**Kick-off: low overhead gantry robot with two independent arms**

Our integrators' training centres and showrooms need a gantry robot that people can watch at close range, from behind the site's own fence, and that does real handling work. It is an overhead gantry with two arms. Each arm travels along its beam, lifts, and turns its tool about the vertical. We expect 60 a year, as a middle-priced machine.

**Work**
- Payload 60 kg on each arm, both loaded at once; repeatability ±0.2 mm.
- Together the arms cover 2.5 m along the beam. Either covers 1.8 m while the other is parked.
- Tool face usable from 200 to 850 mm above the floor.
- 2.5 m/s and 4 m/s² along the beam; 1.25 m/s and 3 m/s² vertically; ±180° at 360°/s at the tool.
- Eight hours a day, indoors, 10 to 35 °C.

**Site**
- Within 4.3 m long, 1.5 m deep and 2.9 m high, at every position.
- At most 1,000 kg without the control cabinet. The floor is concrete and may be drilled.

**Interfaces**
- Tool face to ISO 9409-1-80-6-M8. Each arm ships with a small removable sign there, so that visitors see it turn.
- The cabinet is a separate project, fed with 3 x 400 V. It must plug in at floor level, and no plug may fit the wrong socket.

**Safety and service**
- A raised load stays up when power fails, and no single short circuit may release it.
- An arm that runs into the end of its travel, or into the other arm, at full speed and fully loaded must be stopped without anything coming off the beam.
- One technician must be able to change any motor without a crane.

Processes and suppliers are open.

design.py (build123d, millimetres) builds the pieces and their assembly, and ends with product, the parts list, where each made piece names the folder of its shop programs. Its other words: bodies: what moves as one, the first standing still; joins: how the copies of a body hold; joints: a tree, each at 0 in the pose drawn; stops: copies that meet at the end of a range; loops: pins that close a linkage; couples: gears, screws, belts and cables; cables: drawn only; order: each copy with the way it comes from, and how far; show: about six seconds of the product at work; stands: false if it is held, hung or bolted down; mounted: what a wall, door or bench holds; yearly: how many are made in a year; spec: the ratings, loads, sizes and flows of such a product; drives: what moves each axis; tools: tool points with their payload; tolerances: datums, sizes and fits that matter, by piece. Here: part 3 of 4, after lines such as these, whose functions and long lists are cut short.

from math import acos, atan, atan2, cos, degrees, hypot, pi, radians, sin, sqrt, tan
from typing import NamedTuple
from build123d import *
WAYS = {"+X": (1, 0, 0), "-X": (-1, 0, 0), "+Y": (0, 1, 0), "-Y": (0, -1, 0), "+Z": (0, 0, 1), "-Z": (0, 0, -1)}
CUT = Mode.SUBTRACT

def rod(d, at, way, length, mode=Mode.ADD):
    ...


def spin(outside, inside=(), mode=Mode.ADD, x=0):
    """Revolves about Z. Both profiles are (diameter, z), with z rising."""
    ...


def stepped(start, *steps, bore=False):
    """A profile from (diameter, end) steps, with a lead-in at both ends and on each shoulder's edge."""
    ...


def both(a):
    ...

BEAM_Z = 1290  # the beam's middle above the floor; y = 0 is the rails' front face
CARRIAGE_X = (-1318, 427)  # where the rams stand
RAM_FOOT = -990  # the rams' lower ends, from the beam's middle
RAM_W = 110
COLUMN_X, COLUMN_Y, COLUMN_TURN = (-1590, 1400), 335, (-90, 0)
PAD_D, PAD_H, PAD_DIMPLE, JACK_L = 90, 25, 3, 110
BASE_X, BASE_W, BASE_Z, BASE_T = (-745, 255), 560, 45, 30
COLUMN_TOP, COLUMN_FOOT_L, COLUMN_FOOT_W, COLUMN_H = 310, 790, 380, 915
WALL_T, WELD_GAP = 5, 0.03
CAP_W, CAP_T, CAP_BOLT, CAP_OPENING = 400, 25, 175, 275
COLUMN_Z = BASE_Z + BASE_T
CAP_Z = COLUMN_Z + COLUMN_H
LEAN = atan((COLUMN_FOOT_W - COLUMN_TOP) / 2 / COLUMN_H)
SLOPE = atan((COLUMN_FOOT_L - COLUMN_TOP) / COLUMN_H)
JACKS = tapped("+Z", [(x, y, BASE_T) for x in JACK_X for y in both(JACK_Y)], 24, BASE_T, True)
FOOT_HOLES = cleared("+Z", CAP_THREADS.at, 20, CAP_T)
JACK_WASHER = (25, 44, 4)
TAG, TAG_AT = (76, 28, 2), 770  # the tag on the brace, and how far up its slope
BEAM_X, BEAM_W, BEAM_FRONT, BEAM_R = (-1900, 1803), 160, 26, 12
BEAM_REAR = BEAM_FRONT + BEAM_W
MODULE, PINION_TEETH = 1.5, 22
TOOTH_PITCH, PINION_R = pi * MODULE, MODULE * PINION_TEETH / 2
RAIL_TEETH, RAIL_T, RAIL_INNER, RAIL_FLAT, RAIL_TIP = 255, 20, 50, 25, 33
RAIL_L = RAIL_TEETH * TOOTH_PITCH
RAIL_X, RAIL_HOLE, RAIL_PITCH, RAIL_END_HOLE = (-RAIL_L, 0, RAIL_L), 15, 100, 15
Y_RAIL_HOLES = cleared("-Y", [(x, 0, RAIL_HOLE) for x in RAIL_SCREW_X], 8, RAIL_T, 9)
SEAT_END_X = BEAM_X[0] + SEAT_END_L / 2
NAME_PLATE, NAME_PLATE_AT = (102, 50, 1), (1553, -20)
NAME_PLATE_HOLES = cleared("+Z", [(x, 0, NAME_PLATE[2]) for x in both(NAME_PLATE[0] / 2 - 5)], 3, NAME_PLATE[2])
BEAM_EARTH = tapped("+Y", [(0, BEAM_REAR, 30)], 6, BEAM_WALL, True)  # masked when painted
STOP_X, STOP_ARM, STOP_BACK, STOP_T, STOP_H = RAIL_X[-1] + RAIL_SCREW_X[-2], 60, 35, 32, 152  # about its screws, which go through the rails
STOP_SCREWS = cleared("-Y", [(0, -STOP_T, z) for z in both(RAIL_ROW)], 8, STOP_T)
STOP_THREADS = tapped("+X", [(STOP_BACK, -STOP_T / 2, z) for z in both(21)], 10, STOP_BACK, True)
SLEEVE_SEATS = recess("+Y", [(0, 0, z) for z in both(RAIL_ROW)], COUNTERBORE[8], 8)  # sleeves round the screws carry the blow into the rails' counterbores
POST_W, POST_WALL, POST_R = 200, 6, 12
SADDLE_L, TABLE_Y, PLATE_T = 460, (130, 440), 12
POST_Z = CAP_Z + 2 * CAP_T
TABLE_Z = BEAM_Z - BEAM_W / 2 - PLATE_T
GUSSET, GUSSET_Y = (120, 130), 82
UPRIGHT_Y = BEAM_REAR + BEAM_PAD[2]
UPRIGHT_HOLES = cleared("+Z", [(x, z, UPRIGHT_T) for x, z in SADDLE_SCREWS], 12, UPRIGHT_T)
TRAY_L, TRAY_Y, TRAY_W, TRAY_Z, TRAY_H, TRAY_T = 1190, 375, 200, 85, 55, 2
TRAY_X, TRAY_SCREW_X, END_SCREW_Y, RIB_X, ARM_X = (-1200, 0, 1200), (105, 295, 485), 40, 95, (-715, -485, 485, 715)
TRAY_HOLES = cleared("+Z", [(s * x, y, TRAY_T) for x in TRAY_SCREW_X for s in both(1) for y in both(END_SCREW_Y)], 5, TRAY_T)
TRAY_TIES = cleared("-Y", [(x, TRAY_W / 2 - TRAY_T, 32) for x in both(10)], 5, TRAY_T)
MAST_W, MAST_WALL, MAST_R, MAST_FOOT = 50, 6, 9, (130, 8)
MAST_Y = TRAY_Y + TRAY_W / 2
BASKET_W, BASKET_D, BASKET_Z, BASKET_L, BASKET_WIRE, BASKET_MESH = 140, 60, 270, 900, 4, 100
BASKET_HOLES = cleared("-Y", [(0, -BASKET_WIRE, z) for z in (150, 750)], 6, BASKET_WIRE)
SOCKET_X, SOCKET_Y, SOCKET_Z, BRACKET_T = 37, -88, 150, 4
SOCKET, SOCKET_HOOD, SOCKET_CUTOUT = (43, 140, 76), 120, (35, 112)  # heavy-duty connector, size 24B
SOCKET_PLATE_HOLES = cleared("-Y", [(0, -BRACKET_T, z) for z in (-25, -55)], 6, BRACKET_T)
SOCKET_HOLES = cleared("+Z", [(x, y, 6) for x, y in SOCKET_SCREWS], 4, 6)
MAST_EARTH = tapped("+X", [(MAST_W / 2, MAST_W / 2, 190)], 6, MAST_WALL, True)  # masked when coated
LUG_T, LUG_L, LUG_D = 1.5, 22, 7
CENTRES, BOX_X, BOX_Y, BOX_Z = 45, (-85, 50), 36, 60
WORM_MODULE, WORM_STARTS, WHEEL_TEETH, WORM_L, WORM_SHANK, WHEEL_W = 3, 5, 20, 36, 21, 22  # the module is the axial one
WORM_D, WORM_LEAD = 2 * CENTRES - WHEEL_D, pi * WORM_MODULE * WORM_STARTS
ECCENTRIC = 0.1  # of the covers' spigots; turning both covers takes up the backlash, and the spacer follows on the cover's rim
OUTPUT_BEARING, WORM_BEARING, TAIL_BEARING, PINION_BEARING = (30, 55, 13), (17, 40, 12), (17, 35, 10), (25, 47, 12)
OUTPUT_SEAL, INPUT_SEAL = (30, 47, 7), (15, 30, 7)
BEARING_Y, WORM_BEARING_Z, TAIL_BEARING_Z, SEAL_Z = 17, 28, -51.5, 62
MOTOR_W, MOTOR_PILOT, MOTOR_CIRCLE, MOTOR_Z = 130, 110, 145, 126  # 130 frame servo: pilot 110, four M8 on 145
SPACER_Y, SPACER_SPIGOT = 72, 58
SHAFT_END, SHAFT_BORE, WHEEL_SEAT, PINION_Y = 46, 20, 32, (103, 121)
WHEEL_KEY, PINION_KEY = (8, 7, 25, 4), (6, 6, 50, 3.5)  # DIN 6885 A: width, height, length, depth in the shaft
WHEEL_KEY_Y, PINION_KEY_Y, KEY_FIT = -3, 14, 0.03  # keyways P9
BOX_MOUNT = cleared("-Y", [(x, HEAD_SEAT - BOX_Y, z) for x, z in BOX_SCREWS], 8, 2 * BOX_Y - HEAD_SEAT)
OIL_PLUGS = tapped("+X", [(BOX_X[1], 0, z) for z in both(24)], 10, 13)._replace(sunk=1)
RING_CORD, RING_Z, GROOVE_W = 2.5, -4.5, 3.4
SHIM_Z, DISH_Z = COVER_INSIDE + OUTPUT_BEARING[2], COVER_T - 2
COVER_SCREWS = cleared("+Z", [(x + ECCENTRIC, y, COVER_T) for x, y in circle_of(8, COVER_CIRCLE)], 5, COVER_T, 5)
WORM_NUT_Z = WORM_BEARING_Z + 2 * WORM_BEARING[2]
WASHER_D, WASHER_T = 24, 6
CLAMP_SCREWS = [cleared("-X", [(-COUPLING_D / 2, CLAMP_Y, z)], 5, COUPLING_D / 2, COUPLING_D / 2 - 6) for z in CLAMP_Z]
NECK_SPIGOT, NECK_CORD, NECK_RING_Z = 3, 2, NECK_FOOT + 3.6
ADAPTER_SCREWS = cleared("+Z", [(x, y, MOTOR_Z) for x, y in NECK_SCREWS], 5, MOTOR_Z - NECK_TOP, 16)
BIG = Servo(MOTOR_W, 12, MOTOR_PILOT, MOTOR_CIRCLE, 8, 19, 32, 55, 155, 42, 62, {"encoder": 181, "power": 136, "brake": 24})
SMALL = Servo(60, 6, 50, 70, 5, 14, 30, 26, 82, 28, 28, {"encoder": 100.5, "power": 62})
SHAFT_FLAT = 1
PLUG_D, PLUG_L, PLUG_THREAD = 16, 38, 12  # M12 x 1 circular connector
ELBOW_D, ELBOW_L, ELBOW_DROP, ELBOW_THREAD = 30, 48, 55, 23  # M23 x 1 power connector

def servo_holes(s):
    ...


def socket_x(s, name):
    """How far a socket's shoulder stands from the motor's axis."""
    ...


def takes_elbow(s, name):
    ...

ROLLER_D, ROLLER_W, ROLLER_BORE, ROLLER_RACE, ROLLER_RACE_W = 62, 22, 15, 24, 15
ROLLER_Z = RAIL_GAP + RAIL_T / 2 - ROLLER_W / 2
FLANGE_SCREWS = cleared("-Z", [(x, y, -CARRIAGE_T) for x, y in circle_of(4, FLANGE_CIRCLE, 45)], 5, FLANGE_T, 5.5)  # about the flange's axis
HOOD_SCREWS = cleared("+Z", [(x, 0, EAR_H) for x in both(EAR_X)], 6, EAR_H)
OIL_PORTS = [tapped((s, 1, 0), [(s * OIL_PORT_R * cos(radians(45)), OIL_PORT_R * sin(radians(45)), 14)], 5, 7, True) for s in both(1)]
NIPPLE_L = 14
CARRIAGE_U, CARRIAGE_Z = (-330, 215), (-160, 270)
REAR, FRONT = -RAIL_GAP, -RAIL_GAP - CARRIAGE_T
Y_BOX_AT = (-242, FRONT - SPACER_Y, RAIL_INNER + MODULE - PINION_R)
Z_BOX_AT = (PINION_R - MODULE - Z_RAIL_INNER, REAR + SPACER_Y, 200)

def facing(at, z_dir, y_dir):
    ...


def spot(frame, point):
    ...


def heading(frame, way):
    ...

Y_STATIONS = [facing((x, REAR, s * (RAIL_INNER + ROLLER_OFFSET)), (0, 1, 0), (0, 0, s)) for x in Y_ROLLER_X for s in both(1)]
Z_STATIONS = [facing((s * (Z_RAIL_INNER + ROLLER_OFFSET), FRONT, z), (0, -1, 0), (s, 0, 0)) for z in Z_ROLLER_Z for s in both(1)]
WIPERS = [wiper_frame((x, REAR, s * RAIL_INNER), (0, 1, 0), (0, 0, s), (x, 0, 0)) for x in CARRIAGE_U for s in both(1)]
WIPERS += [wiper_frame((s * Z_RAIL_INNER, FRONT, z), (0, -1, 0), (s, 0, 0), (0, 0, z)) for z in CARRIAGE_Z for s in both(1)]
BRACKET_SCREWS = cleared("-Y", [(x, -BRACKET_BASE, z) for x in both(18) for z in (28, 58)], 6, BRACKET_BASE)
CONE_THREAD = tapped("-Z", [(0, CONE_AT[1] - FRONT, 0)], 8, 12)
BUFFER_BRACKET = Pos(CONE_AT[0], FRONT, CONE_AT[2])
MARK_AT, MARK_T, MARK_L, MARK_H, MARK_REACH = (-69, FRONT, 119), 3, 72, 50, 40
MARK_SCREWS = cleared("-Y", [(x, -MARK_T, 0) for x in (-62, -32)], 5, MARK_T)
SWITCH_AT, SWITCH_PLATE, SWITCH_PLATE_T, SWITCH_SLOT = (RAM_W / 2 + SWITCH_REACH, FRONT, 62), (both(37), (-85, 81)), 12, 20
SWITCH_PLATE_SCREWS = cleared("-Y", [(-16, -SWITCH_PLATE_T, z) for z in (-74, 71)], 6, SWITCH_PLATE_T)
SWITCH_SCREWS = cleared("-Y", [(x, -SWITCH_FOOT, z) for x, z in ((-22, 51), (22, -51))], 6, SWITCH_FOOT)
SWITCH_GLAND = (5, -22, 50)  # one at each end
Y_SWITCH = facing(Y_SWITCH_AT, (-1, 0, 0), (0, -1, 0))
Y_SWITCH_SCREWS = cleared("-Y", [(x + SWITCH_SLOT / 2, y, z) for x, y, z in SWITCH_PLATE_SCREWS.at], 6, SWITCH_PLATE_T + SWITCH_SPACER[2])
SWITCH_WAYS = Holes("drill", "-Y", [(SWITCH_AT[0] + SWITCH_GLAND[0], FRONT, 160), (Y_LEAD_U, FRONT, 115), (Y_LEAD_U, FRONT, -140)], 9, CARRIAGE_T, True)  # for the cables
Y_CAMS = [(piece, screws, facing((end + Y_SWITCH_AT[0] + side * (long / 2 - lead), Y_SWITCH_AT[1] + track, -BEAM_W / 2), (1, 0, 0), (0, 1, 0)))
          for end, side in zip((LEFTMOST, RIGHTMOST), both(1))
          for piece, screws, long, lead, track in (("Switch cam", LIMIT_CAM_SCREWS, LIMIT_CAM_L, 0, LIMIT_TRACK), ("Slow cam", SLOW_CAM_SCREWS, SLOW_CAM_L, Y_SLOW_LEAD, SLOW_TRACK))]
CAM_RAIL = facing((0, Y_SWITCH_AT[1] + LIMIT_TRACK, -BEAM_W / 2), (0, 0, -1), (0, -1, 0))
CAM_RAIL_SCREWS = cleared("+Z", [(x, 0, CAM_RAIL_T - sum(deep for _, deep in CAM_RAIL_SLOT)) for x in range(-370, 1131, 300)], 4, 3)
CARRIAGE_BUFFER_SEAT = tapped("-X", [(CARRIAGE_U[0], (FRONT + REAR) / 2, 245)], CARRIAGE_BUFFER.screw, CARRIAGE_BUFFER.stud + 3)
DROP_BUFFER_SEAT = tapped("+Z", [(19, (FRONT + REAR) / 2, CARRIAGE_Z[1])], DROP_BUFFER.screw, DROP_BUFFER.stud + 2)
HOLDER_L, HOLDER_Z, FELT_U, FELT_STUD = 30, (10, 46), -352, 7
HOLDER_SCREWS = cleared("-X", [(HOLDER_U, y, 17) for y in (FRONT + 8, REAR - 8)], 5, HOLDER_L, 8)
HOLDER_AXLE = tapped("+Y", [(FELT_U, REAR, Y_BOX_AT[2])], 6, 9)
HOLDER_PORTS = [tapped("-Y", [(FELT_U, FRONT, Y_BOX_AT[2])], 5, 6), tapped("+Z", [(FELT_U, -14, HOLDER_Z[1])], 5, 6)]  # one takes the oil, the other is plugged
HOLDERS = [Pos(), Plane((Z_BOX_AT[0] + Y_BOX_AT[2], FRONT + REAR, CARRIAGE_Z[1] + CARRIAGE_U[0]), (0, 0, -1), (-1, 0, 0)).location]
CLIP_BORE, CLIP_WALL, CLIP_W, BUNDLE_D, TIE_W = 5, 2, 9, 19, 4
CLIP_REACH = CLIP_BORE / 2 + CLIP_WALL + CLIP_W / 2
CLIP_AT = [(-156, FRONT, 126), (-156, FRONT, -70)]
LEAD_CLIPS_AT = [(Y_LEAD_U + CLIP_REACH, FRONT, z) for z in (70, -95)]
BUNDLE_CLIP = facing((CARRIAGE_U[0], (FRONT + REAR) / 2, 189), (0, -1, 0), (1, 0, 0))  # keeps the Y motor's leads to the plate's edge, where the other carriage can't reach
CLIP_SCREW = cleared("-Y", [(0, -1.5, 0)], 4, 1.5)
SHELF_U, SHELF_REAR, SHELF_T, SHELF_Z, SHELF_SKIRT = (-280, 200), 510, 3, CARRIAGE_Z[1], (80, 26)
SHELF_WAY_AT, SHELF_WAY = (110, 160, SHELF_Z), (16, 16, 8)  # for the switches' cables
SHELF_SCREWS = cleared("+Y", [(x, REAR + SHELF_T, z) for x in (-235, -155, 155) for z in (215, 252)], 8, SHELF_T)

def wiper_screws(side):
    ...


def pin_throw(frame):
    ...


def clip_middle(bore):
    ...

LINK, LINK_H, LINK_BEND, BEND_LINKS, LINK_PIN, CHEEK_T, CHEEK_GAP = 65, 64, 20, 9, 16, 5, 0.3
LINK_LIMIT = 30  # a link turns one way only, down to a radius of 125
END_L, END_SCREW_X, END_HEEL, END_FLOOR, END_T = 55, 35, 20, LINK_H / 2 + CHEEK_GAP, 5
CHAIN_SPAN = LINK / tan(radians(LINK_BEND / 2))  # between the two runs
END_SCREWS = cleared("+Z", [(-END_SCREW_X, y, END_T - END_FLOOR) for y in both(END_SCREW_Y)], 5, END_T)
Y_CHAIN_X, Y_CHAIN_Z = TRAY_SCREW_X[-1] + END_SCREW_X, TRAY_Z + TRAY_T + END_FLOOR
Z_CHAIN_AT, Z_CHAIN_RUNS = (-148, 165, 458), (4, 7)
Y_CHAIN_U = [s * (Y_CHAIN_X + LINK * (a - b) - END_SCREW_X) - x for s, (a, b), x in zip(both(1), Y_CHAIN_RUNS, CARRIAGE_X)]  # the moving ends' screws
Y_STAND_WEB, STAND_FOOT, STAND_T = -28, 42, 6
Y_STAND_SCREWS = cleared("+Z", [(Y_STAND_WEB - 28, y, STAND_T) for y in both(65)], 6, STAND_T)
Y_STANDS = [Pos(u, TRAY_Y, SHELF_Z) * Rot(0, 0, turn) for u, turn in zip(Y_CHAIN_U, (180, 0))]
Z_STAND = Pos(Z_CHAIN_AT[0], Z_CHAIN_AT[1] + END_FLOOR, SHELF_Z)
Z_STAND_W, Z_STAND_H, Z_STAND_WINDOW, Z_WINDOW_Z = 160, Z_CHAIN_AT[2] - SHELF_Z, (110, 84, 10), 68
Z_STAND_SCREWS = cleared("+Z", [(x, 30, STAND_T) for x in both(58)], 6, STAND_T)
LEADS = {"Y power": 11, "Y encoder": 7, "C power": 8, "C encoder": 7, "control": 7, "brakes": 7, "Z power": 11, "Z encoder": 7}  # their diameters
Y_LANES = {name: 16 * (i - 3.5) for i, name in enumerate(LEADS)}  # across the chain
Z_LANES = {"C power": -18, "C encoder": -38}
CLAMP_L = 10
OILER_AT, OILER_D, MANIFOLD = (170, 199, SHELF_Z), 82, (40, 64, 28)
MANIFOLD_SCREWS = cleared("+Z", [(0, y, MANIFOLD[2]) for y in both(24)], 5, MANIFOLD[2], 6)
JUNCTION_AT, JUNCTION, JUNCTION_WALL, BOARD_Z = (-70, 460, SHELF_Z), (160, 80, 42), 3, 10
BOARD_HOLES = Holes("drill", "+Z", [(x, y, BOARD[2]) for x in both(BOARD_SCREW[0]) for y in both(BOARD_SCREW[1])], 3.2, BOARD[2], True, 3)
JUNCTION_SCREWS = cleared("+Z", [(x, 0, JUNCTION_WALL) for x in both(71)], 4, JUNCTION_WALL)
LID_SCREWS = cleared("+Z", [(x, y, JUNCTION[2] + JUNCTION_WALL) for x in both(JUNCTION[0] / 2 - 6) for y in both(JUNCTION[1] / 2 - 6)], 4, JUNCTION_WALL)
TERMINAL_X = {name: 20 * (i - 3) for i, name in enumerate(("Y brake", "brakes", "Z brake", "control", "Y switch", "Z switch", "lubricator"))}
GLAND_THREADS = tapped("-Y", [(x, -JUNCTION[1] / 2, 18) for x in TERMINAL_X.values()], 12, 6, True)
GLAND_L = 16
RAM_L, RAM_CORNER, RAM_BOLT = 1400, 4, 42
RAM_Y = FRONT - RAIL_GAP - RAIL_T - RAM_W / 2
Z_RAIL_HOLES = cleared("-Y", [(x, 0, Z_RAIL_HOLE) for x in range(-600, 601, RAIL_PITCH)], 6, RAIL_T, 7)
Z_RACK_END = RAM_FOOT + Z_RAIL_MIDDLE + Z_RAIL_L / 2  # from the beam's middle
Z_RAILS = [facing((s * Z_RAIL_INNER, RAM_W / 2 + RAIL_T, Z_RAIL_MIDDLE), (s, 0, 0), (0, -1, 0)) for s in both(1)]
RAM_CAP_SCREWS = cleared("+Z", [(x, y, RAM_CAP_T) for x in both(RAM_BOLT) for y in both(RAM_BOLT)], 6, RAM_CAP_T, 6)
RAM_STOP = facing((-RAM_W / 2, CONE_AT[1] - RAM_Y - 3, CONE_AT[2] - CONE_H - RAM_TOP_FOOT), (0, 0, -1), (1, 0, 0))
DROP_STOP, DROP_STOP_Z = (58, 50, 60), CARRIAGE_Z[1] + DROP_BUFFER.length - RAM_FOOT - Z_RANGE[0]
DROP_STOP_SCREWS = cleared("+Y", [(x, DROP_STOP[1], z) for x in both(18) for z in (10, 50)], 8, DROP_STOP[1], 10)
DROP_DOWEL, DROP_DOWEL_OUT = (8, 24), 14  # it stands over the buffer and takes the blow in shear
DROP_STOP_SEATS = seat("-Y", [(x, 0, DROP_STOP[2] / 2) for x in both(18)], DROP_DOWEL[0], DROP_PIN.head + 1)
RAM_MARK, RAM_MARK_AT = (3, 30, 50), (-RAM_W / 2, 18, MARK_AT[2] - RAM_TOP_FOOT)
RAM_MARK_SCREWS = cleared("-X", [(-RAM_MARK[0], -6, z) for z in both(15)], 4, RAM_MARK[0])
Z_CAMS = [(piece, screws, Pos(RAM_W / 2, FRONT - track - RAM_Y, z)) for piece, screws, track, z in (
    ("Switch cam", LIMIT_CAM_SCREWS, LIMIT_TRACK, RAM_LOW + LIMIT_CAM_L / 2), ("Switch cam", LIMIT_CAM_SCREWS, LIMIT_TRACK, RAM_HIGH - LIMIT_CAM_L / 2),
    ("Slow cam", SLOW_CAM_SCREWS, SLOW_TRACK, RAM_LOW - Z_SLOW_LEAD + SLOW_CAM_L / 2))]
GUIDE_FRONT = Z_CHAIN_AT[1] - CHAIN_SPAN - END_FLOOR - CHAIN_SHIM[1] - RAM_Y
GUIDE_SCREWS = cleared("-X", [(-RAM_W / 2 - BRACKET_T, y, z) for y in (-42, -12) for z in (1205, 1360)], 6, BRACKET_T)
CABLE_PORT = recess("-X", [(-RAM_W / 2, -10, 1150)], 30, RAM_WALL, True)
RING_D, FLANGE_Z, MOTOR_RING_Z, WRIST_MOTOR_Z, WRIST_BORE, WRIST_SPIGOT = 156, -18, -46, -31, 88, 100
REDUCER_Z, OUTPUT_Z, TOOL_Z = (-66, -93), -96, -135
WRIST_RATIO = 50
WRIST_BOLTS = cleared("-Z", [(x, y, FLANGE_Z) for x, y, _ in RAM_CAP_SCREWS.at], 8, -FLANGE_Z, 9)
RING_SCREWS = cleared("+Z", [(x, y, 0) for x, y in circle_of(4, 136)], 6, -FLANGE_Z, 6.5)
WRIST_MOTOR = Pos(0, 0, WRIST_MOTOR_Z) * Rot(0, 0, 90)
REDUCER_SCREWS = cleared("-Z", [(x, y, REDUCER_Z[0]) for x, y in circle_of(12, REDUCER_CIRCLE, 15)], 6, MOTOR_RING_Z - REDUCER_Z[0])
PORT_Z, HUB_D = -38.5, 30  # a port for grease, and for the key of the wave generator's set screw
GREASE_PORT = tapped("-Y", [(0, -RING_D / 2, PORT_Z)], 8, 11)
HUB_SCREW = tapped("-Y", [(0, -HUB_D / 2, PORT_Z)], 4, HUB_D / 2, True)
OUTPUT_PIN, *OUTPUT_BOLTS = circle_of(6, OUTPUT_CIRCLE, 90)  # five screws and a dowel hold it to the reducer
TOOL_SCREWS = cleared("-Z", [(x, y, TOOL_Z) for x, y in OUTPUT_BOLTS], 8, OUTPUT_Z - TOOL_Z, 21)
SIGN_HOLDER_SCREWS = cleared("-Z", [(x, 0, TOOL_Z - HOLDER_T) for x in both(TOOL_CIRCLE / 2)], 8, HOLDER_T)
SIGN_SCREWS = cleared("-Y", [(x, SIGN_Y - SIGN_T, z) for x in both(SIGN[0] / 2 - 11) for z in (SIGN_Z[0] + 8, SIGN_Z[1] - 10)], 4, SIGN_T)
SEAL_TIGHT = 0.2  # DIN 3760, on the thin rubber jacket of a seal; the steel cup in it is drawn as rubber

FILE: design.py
def make_outer_ring(bore, outside, wide):
    """With the balls' room and the shields."""
    race, land = bore + 0.32 * (outside - bore) + 0.2, outside - 0.3 * (outside - bore)
    with BuildPart() as p:
        spin(stepped(0, (outside, wide)), [(land, 0), (land, 0.3), (race, 0.3), (race, wide - 0.3), (land, wide - 0.3), (land, wide)])
    return p.part


def make_lip_seal(bore, outside, wide):
    """Its closed side is at z = wide."""
    with BuildPart() as p:
        spin(stepped(0, (outside + SEAL_TIGHT, wide)), [(outside - 3, 0), (outside - 3, wide - 2), (bore + 5, wide - 2), (bore + 4, 1), (bore, 2), (bore, 3), (bore + 2, wide)])
    return p.part


def make_sealing_cap():
    d = TAIL_BEARING[1]
    with BuildPart() as p:
        spin(stepped(0, (d + SEAL_TIGHT, 7)))
        rod(d - 4, (0, 0, 2), "+Z", 5, CUT)
    return p.part


def make_o_ring(bore, cord):
    with BuildPart() as p:
        Torus((bore + cord) / 2, cord / 2)
    return p.part


# ---------------------------------------------------------------- putting it together
places, bodies, joins, joints, couples, loops, stops, drives, tools, cables = {}, {"frame": []}, [], [], [], [], [], [], [], []
chains = {}  # for each travel joint: its chain's hinges, its first run, and the way its moving end goes


def copy(piece, place, body):
    places.setdefault(piece, []).append(place)
    name = f"{piece}-{len(places[piece])}"
    bodies.setdefault(body, []).append(name)
    return name


class Bench:
    """A list of assembly steps, written in the coordinates of one frame."""

    def __init__(self, frame, body, steps=None):
        self.frame, self.body, self.steps = frame, body, [] if steps is None else steps

    def at(self, place=Pos(), body=None):
        return Bench(self.frame * place, body or self.body, self.steps)

    def aside(self, place=Pos(), body=None):
        return Bench(self.frame * place, body or self.body)

    def copy(self, piece, place=Pos(), body=None):
        return copy(piece, self.frame * place, body or self.body)

    def step(self, names, way=None, travel=40, **more):
        self.steps.append({"put": names, **({"from": heading(self.frame, way), "travel": travel} if way else {}), **more})
        return names

    def put(self, piece, place=Pos(), way=None, travel=40, **joined):
        name = self.step([self.copy(piece, place)], way, travel)[0]
        for how, others in joined.items():
            joins.extend([name, other, how] for other in ([others] if isinstance(others, str) else others))
        return name

    def group(self, name, bench, way, travel, **more):
        self.steps.append({"group": name, "steps": bench.steps})
        self.step(["@" + name], way, travel, **more)

    def screws(self, holes, length, kind="Cap screw", lift=0, skip=(), way_in=0, sideways=None):
        seats = [Plane(Vector(p) + holes.out * (lift - holes.sunk), z_dir=holes.out).location for p in holes.at if p not in skip]
        names, travel = [self.copy(f"{kind} M{holes.screw}x{length}", s) for s in seats], way_in or length + holes.sunk + 5
        if sideways:
            return self.step(names, path=[heading(self.frame, tuple(holes.out * travel)), sideways])
        return self.step(names, holes.way, travel)

    def nuts(self, holes, sheet):
        """Lock nuts for those screws, under a sheet of that thickness."""
        seats = [Plane(Vector(p) - holes.out * (holes.depth + sheet), z_dir=-holes.out).location for p in holes.at]
        return self.step([self.copy(f"Nylon nut M{holes.screw}", s) for s in seats], tuple(-holes.out), 20)

    def earth(self, hole, lead):
        """A lug under a screw of its own. Gives the last point of its lead, which comes from that side."""
        lug = self.at(Plane(hole.at[0], WAYS[lead], hole.out).location)
        lug.put("Earth lug", way="+Z", travel=10)
        self.screws(hole, 8, "Bright screw", lift=LUG_T)
        return lug.way((LUG_L, 0, LUG_D / 2 + 0.2, "-X"))

    def bearing(self, name, place, way, travel, shaft, outer_body):
        inner, outer = self.copy(name + " inner ring", place), self.copy(name + " outer ring", place, outer_body)
        self.step([inner, outer], way, travel)
        joins.append([inner, shaft, "press"])
        return outer

    def joint(self, name, kind, on, at, axis, **more):
        joints.append({"name": name, "type": kind, "on": on, "moves": more.pop("moves", name), "at": spot(self.frame, at), "axis": heading(self.frame, axis), **more})

    def way(self, *points, body=None):
        """Points of a cable, each (x, y, z, direction)."""
        return [[body or self.body, spot(self.frame, p[:3]), heading(self.frame, p[3])] for p in points]


def sealed(screws, piece):
    """Threads that turn, or that shut in oil, are set with a medium anaerobic adhesive, which a spanner undoes."""
    joins.extend([screw, piece, "glue"] for screw in screws)


def along(way, at=(0, 0, 0)):
    return Plane(at, z_dir=WAYS[way]).location


ALONG_Y = Rot(-90, 0, 0)  # a shaft's own Z along +Y
order = []
floor = Bench(Pos(), "frame", order)
beam = floor.at(Pos(0, 0, BEAM_Z))


def fit_column(k):
    frame = Pos(COLUMN_X[k], COLUMN_Y, 0) * Rot(0, 0, COLUMN_TURN[k])
    w, inner, t = floor.aside(frame), COLUMN_FOOT_W / 2 - WALL_T, WALL_T
    base = w.put("Base plate", Pos(0, 0, BASE_Z))
    back = w.put("Column back", Plane((COLUMN_TOP / 2 - t, 0, COLUMN_Z), (0, 1, 0), (1, 0, 0)).location, "+Z", weld=base)
    front = w.put("Column side", facing((0, -inner, COLUMN_Z), (0, -cos(LEAN), sin(LEAN)), (0, sin(LEAN), cos(LEAN))), "-Y", weld=[base, back])
    slope = facing((COLUMN_TOP / 2 - COLUMN_FOOT_L + t / cos(SLOPE), 0, COLUMN_Z), (-cos(SLOPE), 0, sin(SLOPE)), (sin(SLOPE), 0, cos(SLOPE)))
    brace = w.put("Column brace", slope, "-X", weld=[base, front])
    rear = w.put("Column side", facing((0, inner + t * cos(LEAN), COLUMN_Z + t * sin(LEAN)), (0, -cos(LEAN), -sin(LEAN)), (0, -sin(LEAN), cos(LEAN))), "+Y", weld=[base, back, brace])
    w.put("Column tag", slope * Pos(0, TAG_AT, t), "-X", weld=brace)
    w.put("Column cap", Pos(0, 0, CAP_Z), "+Z", weld=[front, rear, back, brace])
    for x, y, _ in JACKS.at:
        jack = w.aside(Pos(x, y, 0))
        head = PAD_H - PAD_DIMPLE + JACK_L
        jack.put("Levelling screw", Pos(0, 0, head))
        jack.put("Lock nut M24", Pos(0, 0, COLUMN_Z + JACK_WASHER[2]), "-Z", 85)
        jack.put("Washer M24", Pos(0, 0, COLUMN_Z), "-Z", 65)
        w.group(f"jack {k + 1} {x} {y}", jack, "+Z", 90)
        w.put("Levelling pad", Pos(x, y, 0), "-Z", 20)
    floor.group(f"column {k + 1}", w, "+Z", 100)
    s = floor.aside(Pos(COLUMN_X[k], 0, 0))
    foot = s.put("Saddle foot", Pos(0, COLUMN_Y, CAP_Z + CAP_T))
    post = s.put("Saddle post", Pos(0, COLUMN_Y, POST_Z), "+Z", weld=foot)
    table = s.put("Saddle table", Pos(0, 0, TABLE_Z), "+Z", weld=post)
    for side in both(1):
        for y in both(GUSSET_Y):
            s.put("Saddle gusset", facing((side * POST_W / 2, COLUMN_Y + y + side * PLATE_T / 2, TABLE_Z), (0, -side, 0), (0, 0, 1)), (side, 0, 0), weld=[post, table])
    wall = s.at(facing((0, UPRIGHT_Y, BEAM_Z), (0, 1, 0), (0, 0, 1)))
    upright = wall.put("Saddle upright", way="+Y", weld=table)
    for x in both(RIB_X):
        s.put("Saddle rib", Pos(x - PLATE_T / 2, 0, BEAM_Z) * Plane.YZ.location, "+Z", weld=[table, upright])
    floor.group(f"saddle {k + 1}", s, "+Z", 100)
    top = floor.at(Pos(COLUMN_X[k], COLUMN_Y, CAP_Z + CAP_T))
    top.step([top.copy("Washer M20", Pos(p)) for p in FOOT_HOLES.at], "+Z", 10)
    top.screws(FOOT_HOLES, 50, "Hexagon bolt", lift=3)
    return floor.at(Pos(COLUMN_X[k], 0, 0) * facing((0, UPRIGHT_Y, BEAM_Z), (0, 1, 0), (0, 0, 1)))


def fit_cams(bench, cams):
    for piece, screws, frame in cams:
        bench.at(frame).put(piece, way="+X", travel=10)
        bench.at(frame).screws(screws, 16)


def fit_buffer(bench, name, way, at):
    """Gives the head."""
    return bench.step([bench.copy(f"{name} {part}", along(way, at)) for part in ("rod", "head")], way, 25)[1]

def fit_beam(uprights):
    w = beam.aside()
    tube = w.put("Beam")
    for turn in (0, 180):
        for piece, x in (("Seat end", SEAT_END_X), *[("Rail seat", x) for x in RAIL_X]):
            w.put(piece, Pos(x, 0, 0) * Rot(0, turn, 0), "-Y", weld=tube)
    for x in COLUMN_X:
        w.put("Beam pad", facing((x, BEAM_REAR, 0), (0, 1, 0), (0, 0, 1)), "+Y", weld=tube)
    for x in ARM_X:
        w.put("Tray arm", Pos(x - PLATE_T / 2, 0, 0) * Plane.YZ.location, "+Y", weld=tube)
    beam.group("beam", w, "-Y", 150)
    for upright in uprights:
        upright.screws(UPRIGHT_HOLES, 35)
    for x, way in zip(BEAM_X, ("-X", "+X")):
        beam.put("Beam cap", facing((x, BEAM_FRONT + BEAM_W / 2, 0), WAYS[way], (0, 0, 1)), way, press=tube)
    label = beam.at(facing((NAME_PLATE_AT[0], BEAM_FRONT, NAME_PLATE_AT[1]), (0, -1, 0), (0, 0, 1)))
    label.put("Name plate", way="+Z")
    label.screws(NAME_PLATE_HOLES, 6, "Button screw")
    for piece, turn in (("Y rack rail", 0), ("Y plain rail", 180)):
        for x in RAIL_X:
            rail = beam.at(Pos(x, 0, 0) * Rot(0, turn, 0) * Pos(0, 0, RAIL_INNER))
            rail.put(piece, way="-Y")
            rail.screws(Y_RAIL_HOLES, 25, skip=[p for p in Y_RAIL_HOLES.at if abs(abs(spot(rail.frame, p)[0]) - STOP_X) < 1])
    beam.put("Cam rail", CAM_RAIL, "-Z", 20)
    beam.at(CAM_RAIL).screws(CAM_RAIL_SCREWS, 10, "Button screw", way_in=25)
    fit_cams(beam, Y_CAMS)
    return beam.earth(BEAM_EARTH, "-Z")


def fit_end_stop(side):
    stop = beam.at(Pos(side * STOP_X, 0, 0) * Rot(0, 0 if side > 0 else 180, 0))
    w = stop.aside()
    w.put("End stop")
    head = fit_buffer(w, "Buffer", "-X", (0, -STOP_T / 2, -side * STOP_THREADS.at[1][2]))
    stop.step([stop.copy("Shear sleeve", along("-Y", (x, Y_RAIL_HOLES.sunk, z))) for x, _, z in SLEEVE_SEATS.at], "-Y", 15)
    stop.group(f"end stop {side}", w, "-Y", 60)
    stop.screws(STOP_SCREWS, 65)
    return head


def fit_servo(bench, s, prefix, rotor_body, length):
    names = [bench.copy(f"{prefix} {part}") for part in ("case", "winding", "brake", "encoder", "cap")]
    rotor = bench.copy(f"{prefix} rotor", body=rotor_body)
    bench.step([*names, rotor], "+Z", s.shaft_l + 10)
    bench.screws(servo_holes(s), length)
    return [names[0], rotor]


def fit_plugs(bench, s):
    """Gives the last point of each plug's cable."""
    ends = {}
    for name, z in s.plugs.items():
        x, elbow = -socket_x(s, name), takes_elbow(s, name)
        plug = {"encoder": "Signal plug", "brake": "Brake plug", "power": "Power plug" if elbow else "Wrist power plug"}[name]
        bench.put(plug, Plane((x, 0, z), (0, 0, 1), (-1, 0, 0)).location, "-X", 15)
        ends[name] = bench.way((x - ELBOW_L, 0, z - ELBOW_DROP, "+Z") if elbow else (x - PLUG_L, 0, z, "+X"))
    return ends


# 8 Nm at stall and 22 Nm peak, through 4:1 and the pinion, at 87 %. The peak holds to half speed; at full speed the motor gives 4 Nm for good and 11 Nm for a moment
STALL_NM, PEAK_NM, EFFICIENCY = 8, 22, 0.87
NEWTONS_PER_NM = WHEEL_TEETH / WORM_STARTS * EFFICIENCY * 1000 / PINION_R


def meshed(toward, travel):
    """The least turn that sets a pinion into the rack that lies toward that angle, when it has run so far from a gap's middle."""
    step = 360 / PINION_TEETH
    return (toward - degrees(travel / PINION_R) + step / 2) % step - step / 2


def fit_drive(carriage, place, turn, axis, rack, phase, speed):
    """The worm gearbox and the motor of one axis. The bearings."""
    box, fixed, output, worm_body = carriage.aside(place), carriage.body, axis + " pinion", axis + " worm"
    housing = box.put("Gearbox housing")

    def fit_cover(side):
        cover = box.at(Plane((0, side * BOX_Y, 0), (0, 0, -1), (0, side, 0)).location)
        w = cover.aside()
        name = w.put("Output cover")
        w.put("Output seal", Pos(0, 0, DISH_Z - OUTPUT_SEAL[2]), "+Z", 15, press=name)
        w.put("Bearing shim", Pos(0, 0, SHIM_Z), "-Z", 25)
        w.put("Cover O-ring", Pos(ECCENTRIC, 0, RING_Z), "-Z", 25)
        cover.group(f"{axis} cover {side}", w, "+Z", 40)
        cover.screws(COVER_SCREWS, 12, "Bright screw")

    fit_cover(1)
    w = box.aside(ALONG_Y * Rot(0, 0, phase), output)
    shaft = w.put("Hollow shaft")
    w.put("Wheel key", Pos(WHEEL_SEAT / 2 - WHEEL_KEY[3], 0, WHEEL_KEY_Y), "+X", 10, press=shaft)
    wheel = w.put("Worm wheel", way="-Z", travel=70, press=shaft)
    w.bearing("Output bearing", Pos(0, 0, BEARING_Y), "+Z", 40, shaft, fixed)
    w.bearing("Output bearing", Pos(0, 0, -BEARING_Y - OUTPUT_BEARING[2]), "-Z", 40, shaft, fixed)
    box.group(f"{axis} wheel", w, "-Y", 95)
    fit_cover(-1)

    line = box.at(Pos(-CENTRES, 0, 0))
    w = line.aside(Rot(0, 0, -phase * WHEEL_TEETH / WORM_STARTS), worm_body)
    worm = w.put("Worm")
    for k in range(2):
        w.bearing("Worm bearing", Pos(0, 0, WORM_BEARING_Z + k * WORM_BEARING[2]), "+Z", 70, worm, fixed)
    sealed([w.put("Worm nut", Pos(0, 0, WORM_NUT_Z), "+Z", 45)], worm)
    line.group(f"{axis} worm", w, "+Z", 110, lead=WORM_LEAD, at=spot(line.frame, (0, 0, 0)))
    line.at(body=worm_body).bearing("Tail bearing", Pos(0, 0, TAIL_BEARING_Z), "-Z", 35, worm, fixed)
    line.put("Sealing cap", Pos(0, 0, 1 - BOX_Z), "-Z", 15, press=housing)
    line.put("Worm shim", Pos(0, 0, WORM_NUT_Z), "+Z", 45)
    w = line.aside()
    neck = w.put("Motor neck")
    w.put("Input seal", Pos(0, 0, SEAL_Z), "+Z", 40, press=neck)
    w.put("Neck O-ring", Pos(0, 0, NECK_RING_Z), "-Z", 15)
    line.group(f"{axis} neck", w, "+Z", 45)
    line.put("Motor adapter", way="+Z", travel=10)
    line.screws(ADAPTER_SCREWS, 60)
    hubs, motor = line.at(body=worm_body), line.at(Pos(0, 0, MOTOR_Z) * Rot(0, 0, turn))
    coupling = hubs.put("Coupling", way="+Z", travel=60, clamp=worm)
    hubs.screws(CLAMP_SCREWS[0], 16, way_in=80)
    pair = fit_servo(motor, BIG, "Servo", worm_body, 25)
    hubs.screws(CLAMP_SCREWS[1], 16, way_in=80)
    joins.append([coupling, pair[1], "clamp"])
    sealed(box.screws(OIL_PLUGS, 10, "Set screw"), housing)  # filled with VG 220 up to the upper plug

    box.put("Gearbox spacer", way="+Y", travel=20)
    w = box.aside(ALONG_Y * Rot(0, 0, phase), output)
    pinion = w.put("Pinion shaft")
    w.bearing("Pinion bearing", Pos(0, 0, SPACER_Y), "-Z", 135, pinion, fixed)
    w.put("Pinion key", Pos(0, SHAFT_BORE / 2 - PINION_KEY[3], PINION_KEY_Y) * Rot(0, 0, 90), "+Y", 10, press=pinion)
    box.group(f"{axis} pinion", w, "+Y", 135)
    tail = box.at(along("-Y", (0, -SHAFT_END, 0)), output)
    tail.put("Draw washer", way="+Z", travel=10)
    sealed([tail.put("Countersunk screw M8x25", Pos(0, 0, WASHER_T), "+Z", 30)], pinion)

    mount = carriage.at(place)
    mount.group(f"{axis} gearbox", box, "-Y", 70)
    mount.screws(BOX_MOUNT, 120)
    mount.joint(output, "hinge", fixed, (0, 0, 0), "+Y")
    mount.joint(worm_body, "hinge", fixed, (-CENTRES, 0, 0), "+Z")
    couples.append({"follows": output, "drive": axis, "ratio": -degrees(1 / PINION_R), "between": [pinion, rack]})
    couples.append({"follows": worm_body, "drive": output, "ratio": -WHEEL_TEETH / WORM_STARTS, "between": [worm, wheel]})
    drives.append({"joint": axis, "by": pair, "rated": round(STALL_NM * NEWTONS_PER_NM, -1), "peak": round(PEAK_NM * NEWTONS_PER_NM, -1), "speed": speed, "brake": True})
    return fit_plugs(Bench(motor.frame, fixed, carriage.steps), BIG)


def fit_nipple(bench, port):
    """Gives the last point of its oil tube."""
    bench.put("Oil nipple", Plane(port.at[0], z_dir=port.out).location, port.way, 10)
    return bench.way((*(Vector(port.at[0]) + port.out * NIPPLE_L), tuple(-port.out)))


def fit_station(plate, frame, name, oiled=None):
    """A roller on its pin, under its cover. Gives the roller, and the last point of its oil tube."""
    s = plate.at(frame)
    pin = s.put("Roller pin" if pin_throw(frame) else "Fixed roller pin", way="-Z", travel=60)
    s.at(Pos(pin_throw(frame), 0, 0)).screws(FLANGE_SCREWS, 16)
    roller = s.step([s.copy("Roller race", Pos(0, 0, ROLLER_Z)), s.copy("Roller", Pos(0, 0, ROLLER_Z), name)], "+Z", 30)[1]
    sealed([s.put("Roller nut", Pos(0, 0, ROLLER_Z + ROLLER_RACE_W), "+Z", 15)], pin)
    s.put("Roller cover", way="+Z", travel=30)
    s.screws(HOOD_SCREWS, 25)
    s.joint(name, "hinge", plate.body, (0, 0, ROLLER_Z + ROLLER_W / 2), "+Z")
    return roller, None if oiled is None else fit_nipple(s, OIL_PORTS[oiled])


def link_angles(first_run, count, shift=0):
    return [LINK_BEND * min(max(k + 1 - first_run - shift, 0), BEND_LINKS) for k in range(count)]


def fit_chain(bench, axis, kind, runs, moving_body, floor_outside, sense):
    """A chain from its fixed pivot. Gives a function for the points of a cable in one lane."""
    count = sum(runs) + BEND_LINKS - 1
    angles, place, on = link_angles(runs[0], count), Pos(), bench.body
    names, links = [bench.copy(f"{kind} chain end")], []
    for k, angle in enumerate(angles):
        body, bend = f"{axis} link {k + 1}", angle - (angles[k - 1] if k else 0)
        place = place * Rot(0, -bend, 0)
        names.append(bench.copy(f"{kind} chain {'inner' if k % 2 else 'outer'} link", place, body))
        bench.at(place).joint(body, "hinge", on, (0, 0, 0), "-Y", limp=True, range=[-bend, LINK_LIMIT - bend])
        links.append(bench.at(place, body))
        place, on = place * Pos(LINK, 0, 0), body
    end = bench.at(Pos(place.position) * Rot(180 * floor_outside, 0, 0), moving_body)
    last, clamp = bench.at(Pos(place.position), moving_body), Pos(CLAMP_L / 2 - END_L, 0, 0) * Rot(0, 0, 90 - 90 * sense)
    names += [end.copy(f"{kind} chain end"), bench.copy(f"{kind} cable clamp", clamp), last.copy(f"{kind} cable clamp", clamp)]
    bench.step(names, in_place="opened")  # it is bought whole and laid in with its cables
    loops.append({"between": [on, moving_body], "at": spot(end.frame, (0, 0, 0)), "axis": heading(bench.frame, "+Y")})
    chains[axis] = (count, runs[0], sense)
    bench.screws(END_SCREWS, 20 if kind == "Y" else 12, way_in=90, sideways=(-300, 0, 0) if kind == "Z" else None)
    return end, lambda y: bench.way((-END_L, y, 0, "+X")) + [p for link in links for p in link.way((LINK / 2, y, 0, "+X"))] + last.way((-END_L, y, 0, "-X"))


def fit_switch(bench, screws, length):
    bench.put("Switch plate", way="-Y", travel=20)
    bench.screws(screws, length)
    bench.put("Limit switch", Pos(0, -SWITCH_PLATE_T, 0), "+X", 30)
    bench.at(Pos(0, -SWITCH_PLATE_T, 0)).screws(SWITCH_SCREWS, 16)


def fit_clips(bench, piece, frames):
    for frame in frames:
        bench.at(frame).put(piece, way="-Y", travel=15)
        bench.at(frame).screws(CLIP_SCREW, 8, "Button screw")


def fit_carriage(k):
    """The plate with its rollers, run on from the beam's end."""
    n = k + 1
    carriage = beam.at(Pos(CARRIAGE_X[k], 0, 0), f"carriage {n}")
    w, oil = carriage.aside(), {}
    plate = w.put("Carriage plate")
    for axis, stations, ports in (("Z", Z_STATIONS, (None, None, 1, 0)), ("Y", Y_STATIONS, (1, 0, None, None))):
        for i, frame in enumerate(stations):
            name = f"{axis}{n} roller {i + 1}"
            roller, oil[axis, i] = fit_station(w, frame, name, ports[i])
            under = min(range(3), key=lambda r: abs(RAIL_X[r] - CARRIAGE_X[k] - frame.position.X)) + 1
            rail = f"Y {'rack' if i % 2 else 'plain'} rail-{under}" if axis == "Y" else f"Z {'plain' if i % 2 else 'rack'} rail-{n}"
            couples.append({"follows": name, "drive": f"{axis}{n}", "between": [roller, rail], "friction": True})
    for frame, side in WIPERS:
        w.at(frame).put("Wiper", way=side, travel=10)
        w.at(frame).screws(wiper_screws(side), 12)
    switch = w.at(Y_SWITCH)
    switch.step([switch.copy("Switch spacer", along("+Y", (x, 0, z))) for x, _, z in Y_SWITCH_SCREWS.at], "-Y", 10)
    fit_switch(switch, Y_SWITCH_SCREWS, 55)
    fit_clips(w, "Tube clip", map(Pos, LEAD_CLIPS_AT))
    carriage.group(f"carriage {n}", w, ("-X", "+X")[k], round(BEAM_X[1] - (2 * k - 1) * CARRIAGE_X[k] + 500))
    return carriage, plate, oil


def fit_felt(carriage, k, name, axis, rack, travel):
    """The felt pinion that oils a rack. Gives the last point of the oil tube."""
    edge = carriage.at(HOLDERS[k])
    w, axle = edge.aside(), Pos(HOLDER_AXLE.at[0]) * ALONG_Y * Rot(0, 0, meshed(-90, travel))
    holder = w.put("Felt holder")
    felt = w.step([w.copy("Felt axle", axle), w.copy("Felt pinion", axle, name)], "+Y", 15)[1]
    sealed(w.screws(HOLDER_PORTS[1 - k], 5, "Set screw"), holder)
    tube = fit_nipple(w, HOLDER_PORTS[k])
    edge.group(name, w, "-Y", 60)
    edge.screws(HOLDER_SCREWS, 30)
    edge.joint(name, "hinge", carriage.body, HOLDER_AXLE.at[0], "+Y")
    couples.append({"follows": name, "drive": axis, "ratio": -degrees(1 / PINION_R), "between": [felt, rack]})
    return tube


def fit_ram(carriage, n, oil):
    ram = carriage.at(Pos(0, RAM_Y, RAM_FOOT), f"ram {n}")
    w = ram.aside()
    tube = w.put("Ram")
    for piece, frame in zip(("Z rack rail", "Z plain rail"), Z_RAILS):
        w.at(frame).put(piece, way="-Y")
        w.at(frame).screws(Z_RAIL_HOLES, 25)
    w.put("Port grommet", along("-X", CABLE_PORT.at[0]), "-X", 20, snap=tube)
    w.put("Ram cap", Pos(0, 0, RAM_L), "+Z")
    w.at(Pos(0, 0, RAM_L)).screws(RAM_CAP_SCREWS, 16)
    ram.group(f"ram {n}", w, "+Z", RAM_L)
    oil["Z", "felt"] = fit_felt(carriage, 1, f"Z{n} felt pinion", f"Z{n}", f"Z rack rail-{n}", Z_RACK_END - CARRIAGE_Z[1] + FELT_U - CARRIAGE_U[0])
    drop = ram.at(Pos(0, RAM_W / 2, DROP_STOP_Z))
    buffer = fit_buffer(carriage, "Drop buffer", "+Z", DROP_BUFFER_SEAT.at[0])
    pin_at, (x, _, z) = DROP_STOP_SEATS.at
    drop.put("Drop stop pin", facing(pin_at, (0, 1, 0), (1, 0, 0)), "+Y", 15, press=tube)
    drop.put("Drop stop dowel", along("-Y", (x, DROP_DOWEL_OUT, z)), "+Y", 15, press=tube)
    lower_stop = [drop.put("Drop stop", way="+Y", travel=60), buffer]
    drop.screws(DROP_STOP_SCREWS, 50)
    stop = ram.at(RAM_STOP).put("Ram stop", way="-Y")
    ram.at(RAM_STOP).screws(BRACKET_SCREWS, 20)
    ram.put("Ram mark", Pos(RAM_MARK_AT), "-X")
    ram.at(Pos(RAM_MARK_AT)).screws(RAM_MARK_SCREWS, 10, "Button screw")
    fit_cams(ram, Z_CAMS)
    ram.put("Chain guide", way="-X", travel=30)
    ram.screws(GUIDE_SCREWS, 12, "Button screw")
    return ram, stop, lower_stop


def fit_wrist(ram, n):
    axis, tool = f"C{n}", ram.at(body=f"tool {n}")
    ram.put("Wrist flange", way="-Z", travel=20)
    ram.screws(WRIST_BOLTS, 30)
    w = ram.aside()
    ring = w.put("Motor ring")
    pair = fit_servo(w.at(WRIST_MOTOR), SMALL, "Wrist servo", axis + " rotor", 16)
    reducer = w.step([w.copy("Circular spline"), w.copy("Flexspline", body=tool.body), w.copy("Wave generator", body=axis + " rotor")], "-Z", 30)
    sealed(w.at(body=axis + " rotor").screws(HUB_SCREW, 8, "Set screw", lift=(SMALL.shaft - HUB_D) / 2 - SHAFT_FLAT + 8, way_in=80), reducer[2])
    sealed(w.screws(GREASE_PORT, 8, "Set screw"), ring)
    w.screws(REDUCER_SCREWS, 30, "Bright screw")
    ram.group(f"wrist {n}", w, "-Z", 90)
    for x, y, z in RING_SCREWS.at:
        ram.step([ram.copy("Cap screw M6x20", Pos(x, y, z - RING_SCREWS.sunk))], path=[(0, 0, 30), (2 * x, 2 * y, 0)])
    w = tool.aside()
    flange = w.put("Tool flange")
    w.put("Flange dowel", Pos(*OUTPUT_PIN, OUTPUT_Z), "+Z", 15, press=flange)
    tool.group(f"tool flange {n}", w, "-Z", 15)
    tool.screws(TOOL_SCREWS, 30)
    tool.put("Sign holder", way="-Z", travel=10)
    tool.screws(SIGN_HOLDER_SCREWS, 16)
    tool.put("Sign", way="-Y", travel=10)
    tool.screws(SIGN_SCREWS, 6, "Button screw")
    ram.joint(axis, "hinge", ram.body, (0, 0, OUTPUT_Z), "+Z", moves=tool.body, range=[-180, 180])
    ram.joint(axis + " rotor", "hinge", ram.body, (0, 0, WRIST_MOTOR_Z), "+Z")
    couples.append({"follows": axis + " rotor", "drive": axis, "ratio": -WRIST_RATIO, "between": [reducer[2], reducer[1]], "unit": True})
    drives.append({"joint": axis, "by": pair, "rated": 45, "peak": 130, "speed": 360, "brake": True})  # 1.2 and 3.5 Nm through 50:1 at 75 %
    tools.append({"on": flange, "at": spot(ram.frame, (0, 0, TOOL_Z)), "payload_kg": 60})
    return fit_plugs(ram.at(WRIST_MOTOR), SMALL)


def fit_front(carriage, n, oil):
    """What is screwed to the plate's front and left edge."""
    w = carriage.aside(BUFFER_BRACKET)
    w.put("Buffer bracket")
    cone = w.put("Buffer cone", along("-Z", CONE_THREAD.at[0]), "-Z", 15)
    carriage.group(f"ram buffer {n}", w, "-Y", 30)
    carriage.at(BUFFER_BRACKET).screws(BRACKET_SCREWS, 20)
    carriage.put("Reference marker", Pos(MARK_AT), "-Y", 30)
    carriage.at(Pos(MARK_AT)).screws(MARK_SCREWS, 12, "Bright screw")
    fit_switch(carriage.at(Pos(SWITCH_AT)), SWITCH_PLATE_SCREWS, 25)
    fit_clips(carriage, "Tube clip", map(Pos, CLIP_AT))
    fit_clips(carriage, "Lead clip", [BUNDLE_CLIP])
    oil["Y", "felt"] = fit_felt(carriage, 0, f"felt pinion {n}", f"Y{n}", f"Y rack rail-{n}", CARRIAGE_X[n - 1] + FELT_U - RAIL_L / 2)
    return cone


def fit_shelf(carriage, k):
    shelf = carriage.put("Shelf", way="+Y", travel=150)
    carriage.screws(SHELF_SCREWS, 20)
    carriage.put("Shelf grommet", Pos(SHELF_WAY_AT), "+Z", 15, snap=shelf)
    for piece, frame, holes in (("Y chain stand", Y_STANDS[k], Y_STAND_SCREWS), ("Z chain stand", Z_STAND, Z_STAND_SCREWS)):
        stand = carriage.put(piece, frame, "+Z")
        carriage.at(frame).screws(holes, 20, "Button screw")
        carriage.at(frame).nuts(holes, SHELF_T)
    carriage.put("Stand grommet", Z_STAND * facing((0, STAND_T, Z_WINDOW_Z), (0, 1, 0), (0, 0, 1)), "+Y", 20, snap=stand)
    oiler = carriage.at(Pos(OILER_AT))
    oiler.put("Oil manifold", way="+Z")
    oiler.screws(MANIFOLD_SCREWS, 35)
    oiler.nuts(MANIFOLD_SCREWS, SHELF_T)
    oiler.step([oiler.copy(f"Lubricator {part}") for part in ("drive", "band", "cartridge")], "+Z", 20)
    box = carriage.at(Pos(JUNCTION_AT))
    box.put("Junction box", way="+Z")
    box.screws(JUNCTION_SCREWS, 12, "Button screw")
    box.nuts(JUNCTION_SCREWS, SHELF_T)
    box.step([box.copy("Cable gland", along("-Y", p)) for p in GLAND_THREADS.at], "-Y", 15)
    box.put("Distribution board", Pos(0, 0, BOARD_Z), "+Z", 45)
    box.at(Pos(0, 0, BOARD_Z)).screws(BOARD_HOLES, 6)
    box.put("Junction lid", way="+Z")
    box.screws(LID_SCREWS, 12)


def fit_tray():
    for x in TRAY_X:
        tray = beam.at(Pos(x, TRAY_Y, TRAY_Z))
        name = tray.put("Chain tray", way="+Z", travel=30)
        carried = [c + s * RIB_X for c in COLUMN_X for s in both(1)] + [ARM_X[0], ARM_X[-1]]
        if x:
            tray.screws(TRAY_HOLES, 12, "Button screw", skip=[p for p in TRAY_HOLES.at if x + p[0] not in carried])
        else:  # the chains' fixed ends screw this one down
            tray.put("Tray grommet", Pos(0, 0, TRAY_T), "+Z", 15, snap=name)
    w = floor.aside(Pos(0, MAST_Y, 0))
    foot = w.put("Post foot", Pos(0, MAST_W / 2, 0))
    w.put("Basket post", way="+Z", weld=foot)
    w.put("Cable basket", Pos(0, 0, BASKET_Z), "-Y")
    w.at(Pos(0, 0, BASKET_Z)).screws(BASKET_HOLES, 12, "Button screw")
    plate = w.at(Pos(0, 0, SOCKET_Z))
    plate.put("Connector plate", way="-Y")
    plate.screws(SOCKET_PLATE_HOLES, 12, "Button screw")
    for x in both(SOCKET_X):
        plate.put("Base connector", Pos(x, SOCKET_Y, 0), "+Z", 25)
        plate.at(Pos(x, SOCKET_Y, 0)).screws(SOCKET_HOLES, 10)
    lead = w.earth(MAST_EARTH, "+Z")
    floor.group("basket", w, "+Y", 100)
    beam.at(Pos(0, TRAY_Y, TRAY_Z)).screws(TRAY_TIES, 10, "Button screw")
    return lead


# Supply and leads of each module; the amplifiers, the 24 V supply and the two-channel stop circuit, which cuts the drives and drops the brakes, are in the cabinet.
#   565 V DC link from 3 x 400 V, 8.3 kVA in all: Y and Z servo, each on a 40 A channel (9 A at stall, 25 A peak, 310 V induced at top speed), by "Y power" and "Z power",
#     4 x 2.5 mm2 shielded; wrist servo on a 10 A channel (1.4 A, 4 A peak) by "C power", 4 x 0.75 mm2, with a pair for its brake (24 V, 0.3 A)
#   5 V, 0.3 A each, from the amplifiers: the three absolute encoders, by "Y encoder", "Z encoder" and "C encoder"
#   24 V, 1.8 A, by "brakes", a shielded pair for each, through the distribution board: Y and Z brake (0.9 A each). The cabinet's relays switch both poles, and on the board
#     the pairs touch no other net, so no single short lifts a brake; a diode and a 33 V clamp across each let it close at once
#   24 V, 0.3 A, by "control" to the distribution board, behind its 0.5 A fuse: the Y and the Z limit switch (0.05 A each; limit and slow track to four safe inputs) and the
#     lubricator (0.2 A). The stop circuit also watches the gap between the carriages, by their absolute encoders
#   earth: a 10 mm2 lead to a stud on the beam and one on the basket's post; each carriage and ram by the fourth core of its motors' leads
#   Each lead is drawn as one cable, without its cores
GREY, TUBE, EARTH = "#a9a6a4 rubber", "#e8dfe6 plastic", "#9aae2c rubber"
HOOD_TOP = (MAST_Y + SOCKET_Y, SOCKET_Z + SOCKET[2])
# The Y motor's leads go round the plate's left edge as one bundle: behind the plate, in its clip, and in a tie.
BUNDLE = [facing((-338, 42, 252), (-0.25, -0.35, -1), (0, -1, 0)), facing(spot(BUNDLE_CLIP, clip_middle(BUNDLE_D)), (0, -1, 0), (0, 0, 1)), facing((-372, -58, 198), (-1, -1, -0.15), (0, 0, 1))]
IN_BUNDLE = {"Y power": (4, 0), "Y encoder": (-4.2, 4.2), "Y brake": (-4.2, -4.2)}
WRIST_TIE = facing((0, -104, 125), (0, 0, -1), (1, 0, 0))


def lay(d, finish, *legs):
    cables.append({"d": d, "finish": finish, "through": [point for leg in legs for point in leg]})

def lay_cables(k, carriage, ram, y_lane, z_lane, plugs, oil):
    side, c = 2 * k - 1, carriage.way
    inward, end_u = (-side, 0, 0), Y_CHAIN_U[k] - side * (END_L - END_SCREW_X)
    high, low = Y_CHAIN_Z + CHAIN_SPAN, SHELF_Z + 42
    window_y, (box_u, box_y, _) = Z_STAND.position.Y, JUNCTION_AT

    def supply(i, lane):
        """From the base connector up the basket, into the tray and through the chain."""
        x, y = side * (11 + 7.5 * i), MAST_Y - (22, 44)[i % 2]
        top = floor.way((side * SOCKET_X, HOOD_TOP[0] + 12 * (3.5 - i), HOOD_TOP[1], "+Z"), (x, y, BASKET_Z + 160, "+Z"), (x, y, BASKET_Z + BASKET_L - 120, "+Z"))
        return top + beam.way((x, TRAY_Y + lane, 70, "+Z"), (x + side * 56, TRAY_Y + lane, Y_CHAIN_Z + 4, (side, 0, 0))) + y_lane(side * lane), TRAY_Y + lane

    def gland(name, leaving):
        way, u, z = ("-Y" if leaving else "+Y"), box_u + TERMINAL_X[name], SHELF_Z + GLAND_THREADS.at[0][2]
        points = c((u, box_y - 18, z, way), (u, box_y - JUNCTION[1] / 2 - GLAND_L - 4, z, way))
        return points if leaving else points[::-1]

    def to_window(y, u):
        """Down from the chain's end and through the window of the upright chain's stand."""
        return c((end_u - side * 75, y, high - 70, (-side * 0.4, 0, -1)), (u, window_y + 25, low, "-Y"))

    def round_plate(name, u):
        """Along the shelf and round the plate's left edge."""
        bundled = [point for frame in BUNDLE for z in both(TIE_W) for point in carriage.at(frame).way((*IN_BUNDLE[name], z, "+Z"))]
        return c((u, window_y - 25, low, "-Y"), (-262, -70 - 0.85 * u, SHELF_Z + 24, (-1, -0.5, -0.1))) + bundled

    def to_box(name, drop):
        return c((end_u - side * 95, lanes[name][1] - 33, high - drop, (-side * 0.5, -0.4, -1)), (box_u + TERMINAL_X[name], 345, SHELF_Z + 50, (0, 0.6, -1))) + gland(name, False)

    def under_shelf(name, across, *points):
        x, y, _ = SHELF_WAY_AT
        return gland(name, True) + c((40 + 3 * across, 290, SHELF_Z + 40, (0.6, -1, 0.1)), (x + across, y, SHELF_Z + 5, "-Z"), (x + across, y, SHELF_Z - 15, "-Z"), *points)

    lanes = {name: supply(i, Y_LANES[name]) for i, name in enumerate(LEADS)}
    y_u, z_u, z_y = Y_BOX_AT[0] - CENTRES, Z_BOX_AT[0] + CENTRES, Z_BOX_AT[1]
    y_y = Y_BOX_AT[1]
    routes = {
        "Y power": to_window(lanes["Y power"][1], -190) + round_plate("Y power", -190) + plugs["Y"]["power"],
        "Y encoder": to_window(lanes["Y encoder"][1], -176) + round_plate("Y encoder", -176) + c((y_u - 150, y_y + 4, 265, (-0.15, -0.15, 1))) + plugs["Y"]["encoder"],
        "control": to_box("control", 80),
        "brakes": to_box("brakes", 95),
        "Z power": c((end_u - side * 80, lanes["Z power"][1] - 20, high - 60, (-side, -0.6, -1)), (z_u, z_y + 175, 335, "-Y")) + plugs["Z"]["power"],
        "Z encoder": c((end_u - side * 90, lanes["Z encoder"][1] - 40, high + 5, (-side, -1, 0.1)), (z_u, z_y + 150, 507, "-Y")) + plugs["Z"]["encoder"],
    }
    for lift, (name, across) in enumerate(Z_LANES.items()):
        u, gap, (x, y, z) = Z_CHAIN_AT[0] - across, 12 * lift - 6, CABLE_PORT.at[0]
        inside = ram.way((u + 8, GUIDE_FRONT + 52, z + 8, (0.3, 1, -0.3)), (x - 10, y + gap, z, "+X"), (x + 12, y + gap, z - 1, (1, 0, -0.15)),
                         (gap, y, z - 60, "-Z"), (gap, y, 290, "-Z"), (gap, -RAM_W / 2, 195, (0, -1, -1.6)))
        inside += ram.at(WRIST_TIE).way(*[(0, (2 * lift - 1) * (sum(LEADS[n] for n in Z_LANES) - LEADS[name]) / 2, z, "+Z") for z in both(TIE_W)])
        routes[name] = to_window(lanes[name][1], u) + c((u, window_y + 2, low + 3, (0, -1, 0.25))) + z_lane(across) + inside + plugs["C"][name[2:]]
    for name, d in LEADS.items():
        lay(d, GREY, lanes[name][0], routes[name])
    lay(6, GREY, gland("Y brake", True), c((-162, window_y + 25, low, "-Y")), round_plate("Y brake", -162), c((y_u - 122, y_y + 39, 188, "-X"), (y_u - 142, y_y + 20, 186, "-Y")), plugs["Y"]["brake"])
    lay(6, GREY, gland("Z brake", True), c((z_u - 20, z_y + 190, 335, (0.4, -1, 0.3))), plugs["Z"]["brake"])
    carriage.step([carriage.copy("Motor lead tie", BUNDLE[-1]), ram.copy("Wrist lead tie", WRIST_TIE)], in_place="tied")
    (gx, gy, gz), ((zu, _, z_way), (yu, _, upper), (_, _, lower)) = SWITCH_GLAND, SWITCH_WAYS.at
    z_end, y_end = carriage.at(Pos(SWITCH_AT)).way((gx, gy - SWITCH_PLATE_T, gz, "-Z")), carriage.at(Y_SWITCH).way((gx, gy - SWITCH_PLATE_T, -gz, "+Z"))
    lay(5, "black rubber", under_shelf("Z switch", 3, (zu, REAR + 5, z_way, "-Y"), (zu, FRONT - 2, z_way, "-Y"), (zu, FRONT + gy - SWITCH_PLATE_T, z_way - 32, "-Z")), z_end)
    clipped_in = [(yu, FRONT + clip_middle(CLIP_BORE)[1], z, "-Z") for _, _, z in LEAD_CLIPS_AT]
    lay(5, "black rubber", under_shelf("Y switch", -3, (70, 110, upper + 12, (-1, -1, -0.3)), (yu, REAR + 5, upper, "-Y"), (yu, FRONT + 6, upper, "-Y"), (yu, FRONT - 11, upper - 18, "-Z"),
                                       *clipped_in, (yu, FRONT - 11, lower + 18, "-Z"), (yu, FRONT + 6, lower, "+Y"), (yu, REAR + 2, lower, "+Y"), (-40, 52, lower - 6, (-1, 0.2, 0))), y_end)
    ou, oy, _ = OILER_AT
    lay(5, "black rubber", gland("lubricator", True), c((30, 330, SHELF_Z + 20, (1, -1, 0)), (ou - OILER_D / 2 - 4, oy, SHELF_Z + 62, "+X")))

    def oil_line(i, *points):
        return c((ou - 15 + 6 * i, oy - MANIFOLD[1] / 2, SHELF_Z + 10, "-Y"), (ou - 30 + 6 * i, 70, SHELF_Z + 9, (-0.3, -1, 0)), *points)

    over = lambda i: [(75, 6 + 6 * i, SHELF_Z + 9, "-X"), (-100, 6 + 6 * i, SHELF_Z + 9, "-X")]
    clip_u, clip_y = CLIP_AT[0][0] - CLIP_REACH, FRONT - 4.5
    lay(4, TUBE, oil_line(5, (156, -30, SHELF_Z + 9, (0, -1, -0.2))), oil["Z", 3])
    lay(4, TUBE, oil_line(0, over(0)[0], (-60, 6, SHELF_Z + 11, (-1, 0, 0.1)), (-78, -7, SHELF_Z + 17, (0, -1, 0.2))), oil["Z", "felt"])
    lay(4, TUBE, oil_line(1, *over(1), (-150, -12, SHELF_Z + 16, (-1, -1, 0)), (-162, -44, SHELF_Z - 2, (0.2, -0.3, -1))), oil["Z", 2])
    lay(4, TUBE, oil_line(2, *over(2), (-185, -10, SHELF_Z + 16, (-1, -1.5, 0)), (-195, -42, SHELF_Z - 15, (0.1, 0, -1)), (clip_u, clip_y, 140, "-Z"), (clip_u, clip_y, 110, "-Z"), (clip_u, clip_y, -55, "-Z"), (clip_u, clip_y, -85, "-Z"),
                          (-205, -30, -178, (-1, 0.5, -0.3)), (-228, 10, -172, (-0.6, 0.3, 1))), oil["Y", 0])
    lay(4, TUBE, oil_line(3, *over(3), (-275, 24, SHELF_Z + 9, "-X"), (-320, 16, 225, "-Z"), (-280, 12, 178, (1, 0, -0.2)), (-228, 12, 168, (0.3, 0, -1))), oil["Y", 1])
    lay(4, TUBE, oil_line(4, *over(4), (-280, 30, SHELF_Z + 9, "-X"), (-308, 32, 215, (-0.2, 0, -1)), (-338, 2, 145, (-0.4, -1, -1)), (-342, -35, 115, (-0.1, -1, -1)), (-348, -70, 62, "-Z")), oil["Y", "felt"])


beam_lug = fit_beam([fit_column(k) for k in range(2)])
modules = [fit_carriage(k) for k in range(2)]
buffers = [fit_end_stop(side) for side in both(1)]
between = fit_buffer(modules[1][0], "Carriage buffer", "-X", CARRIAGE_BUFFER_SEAT.at[0])
fitted = []
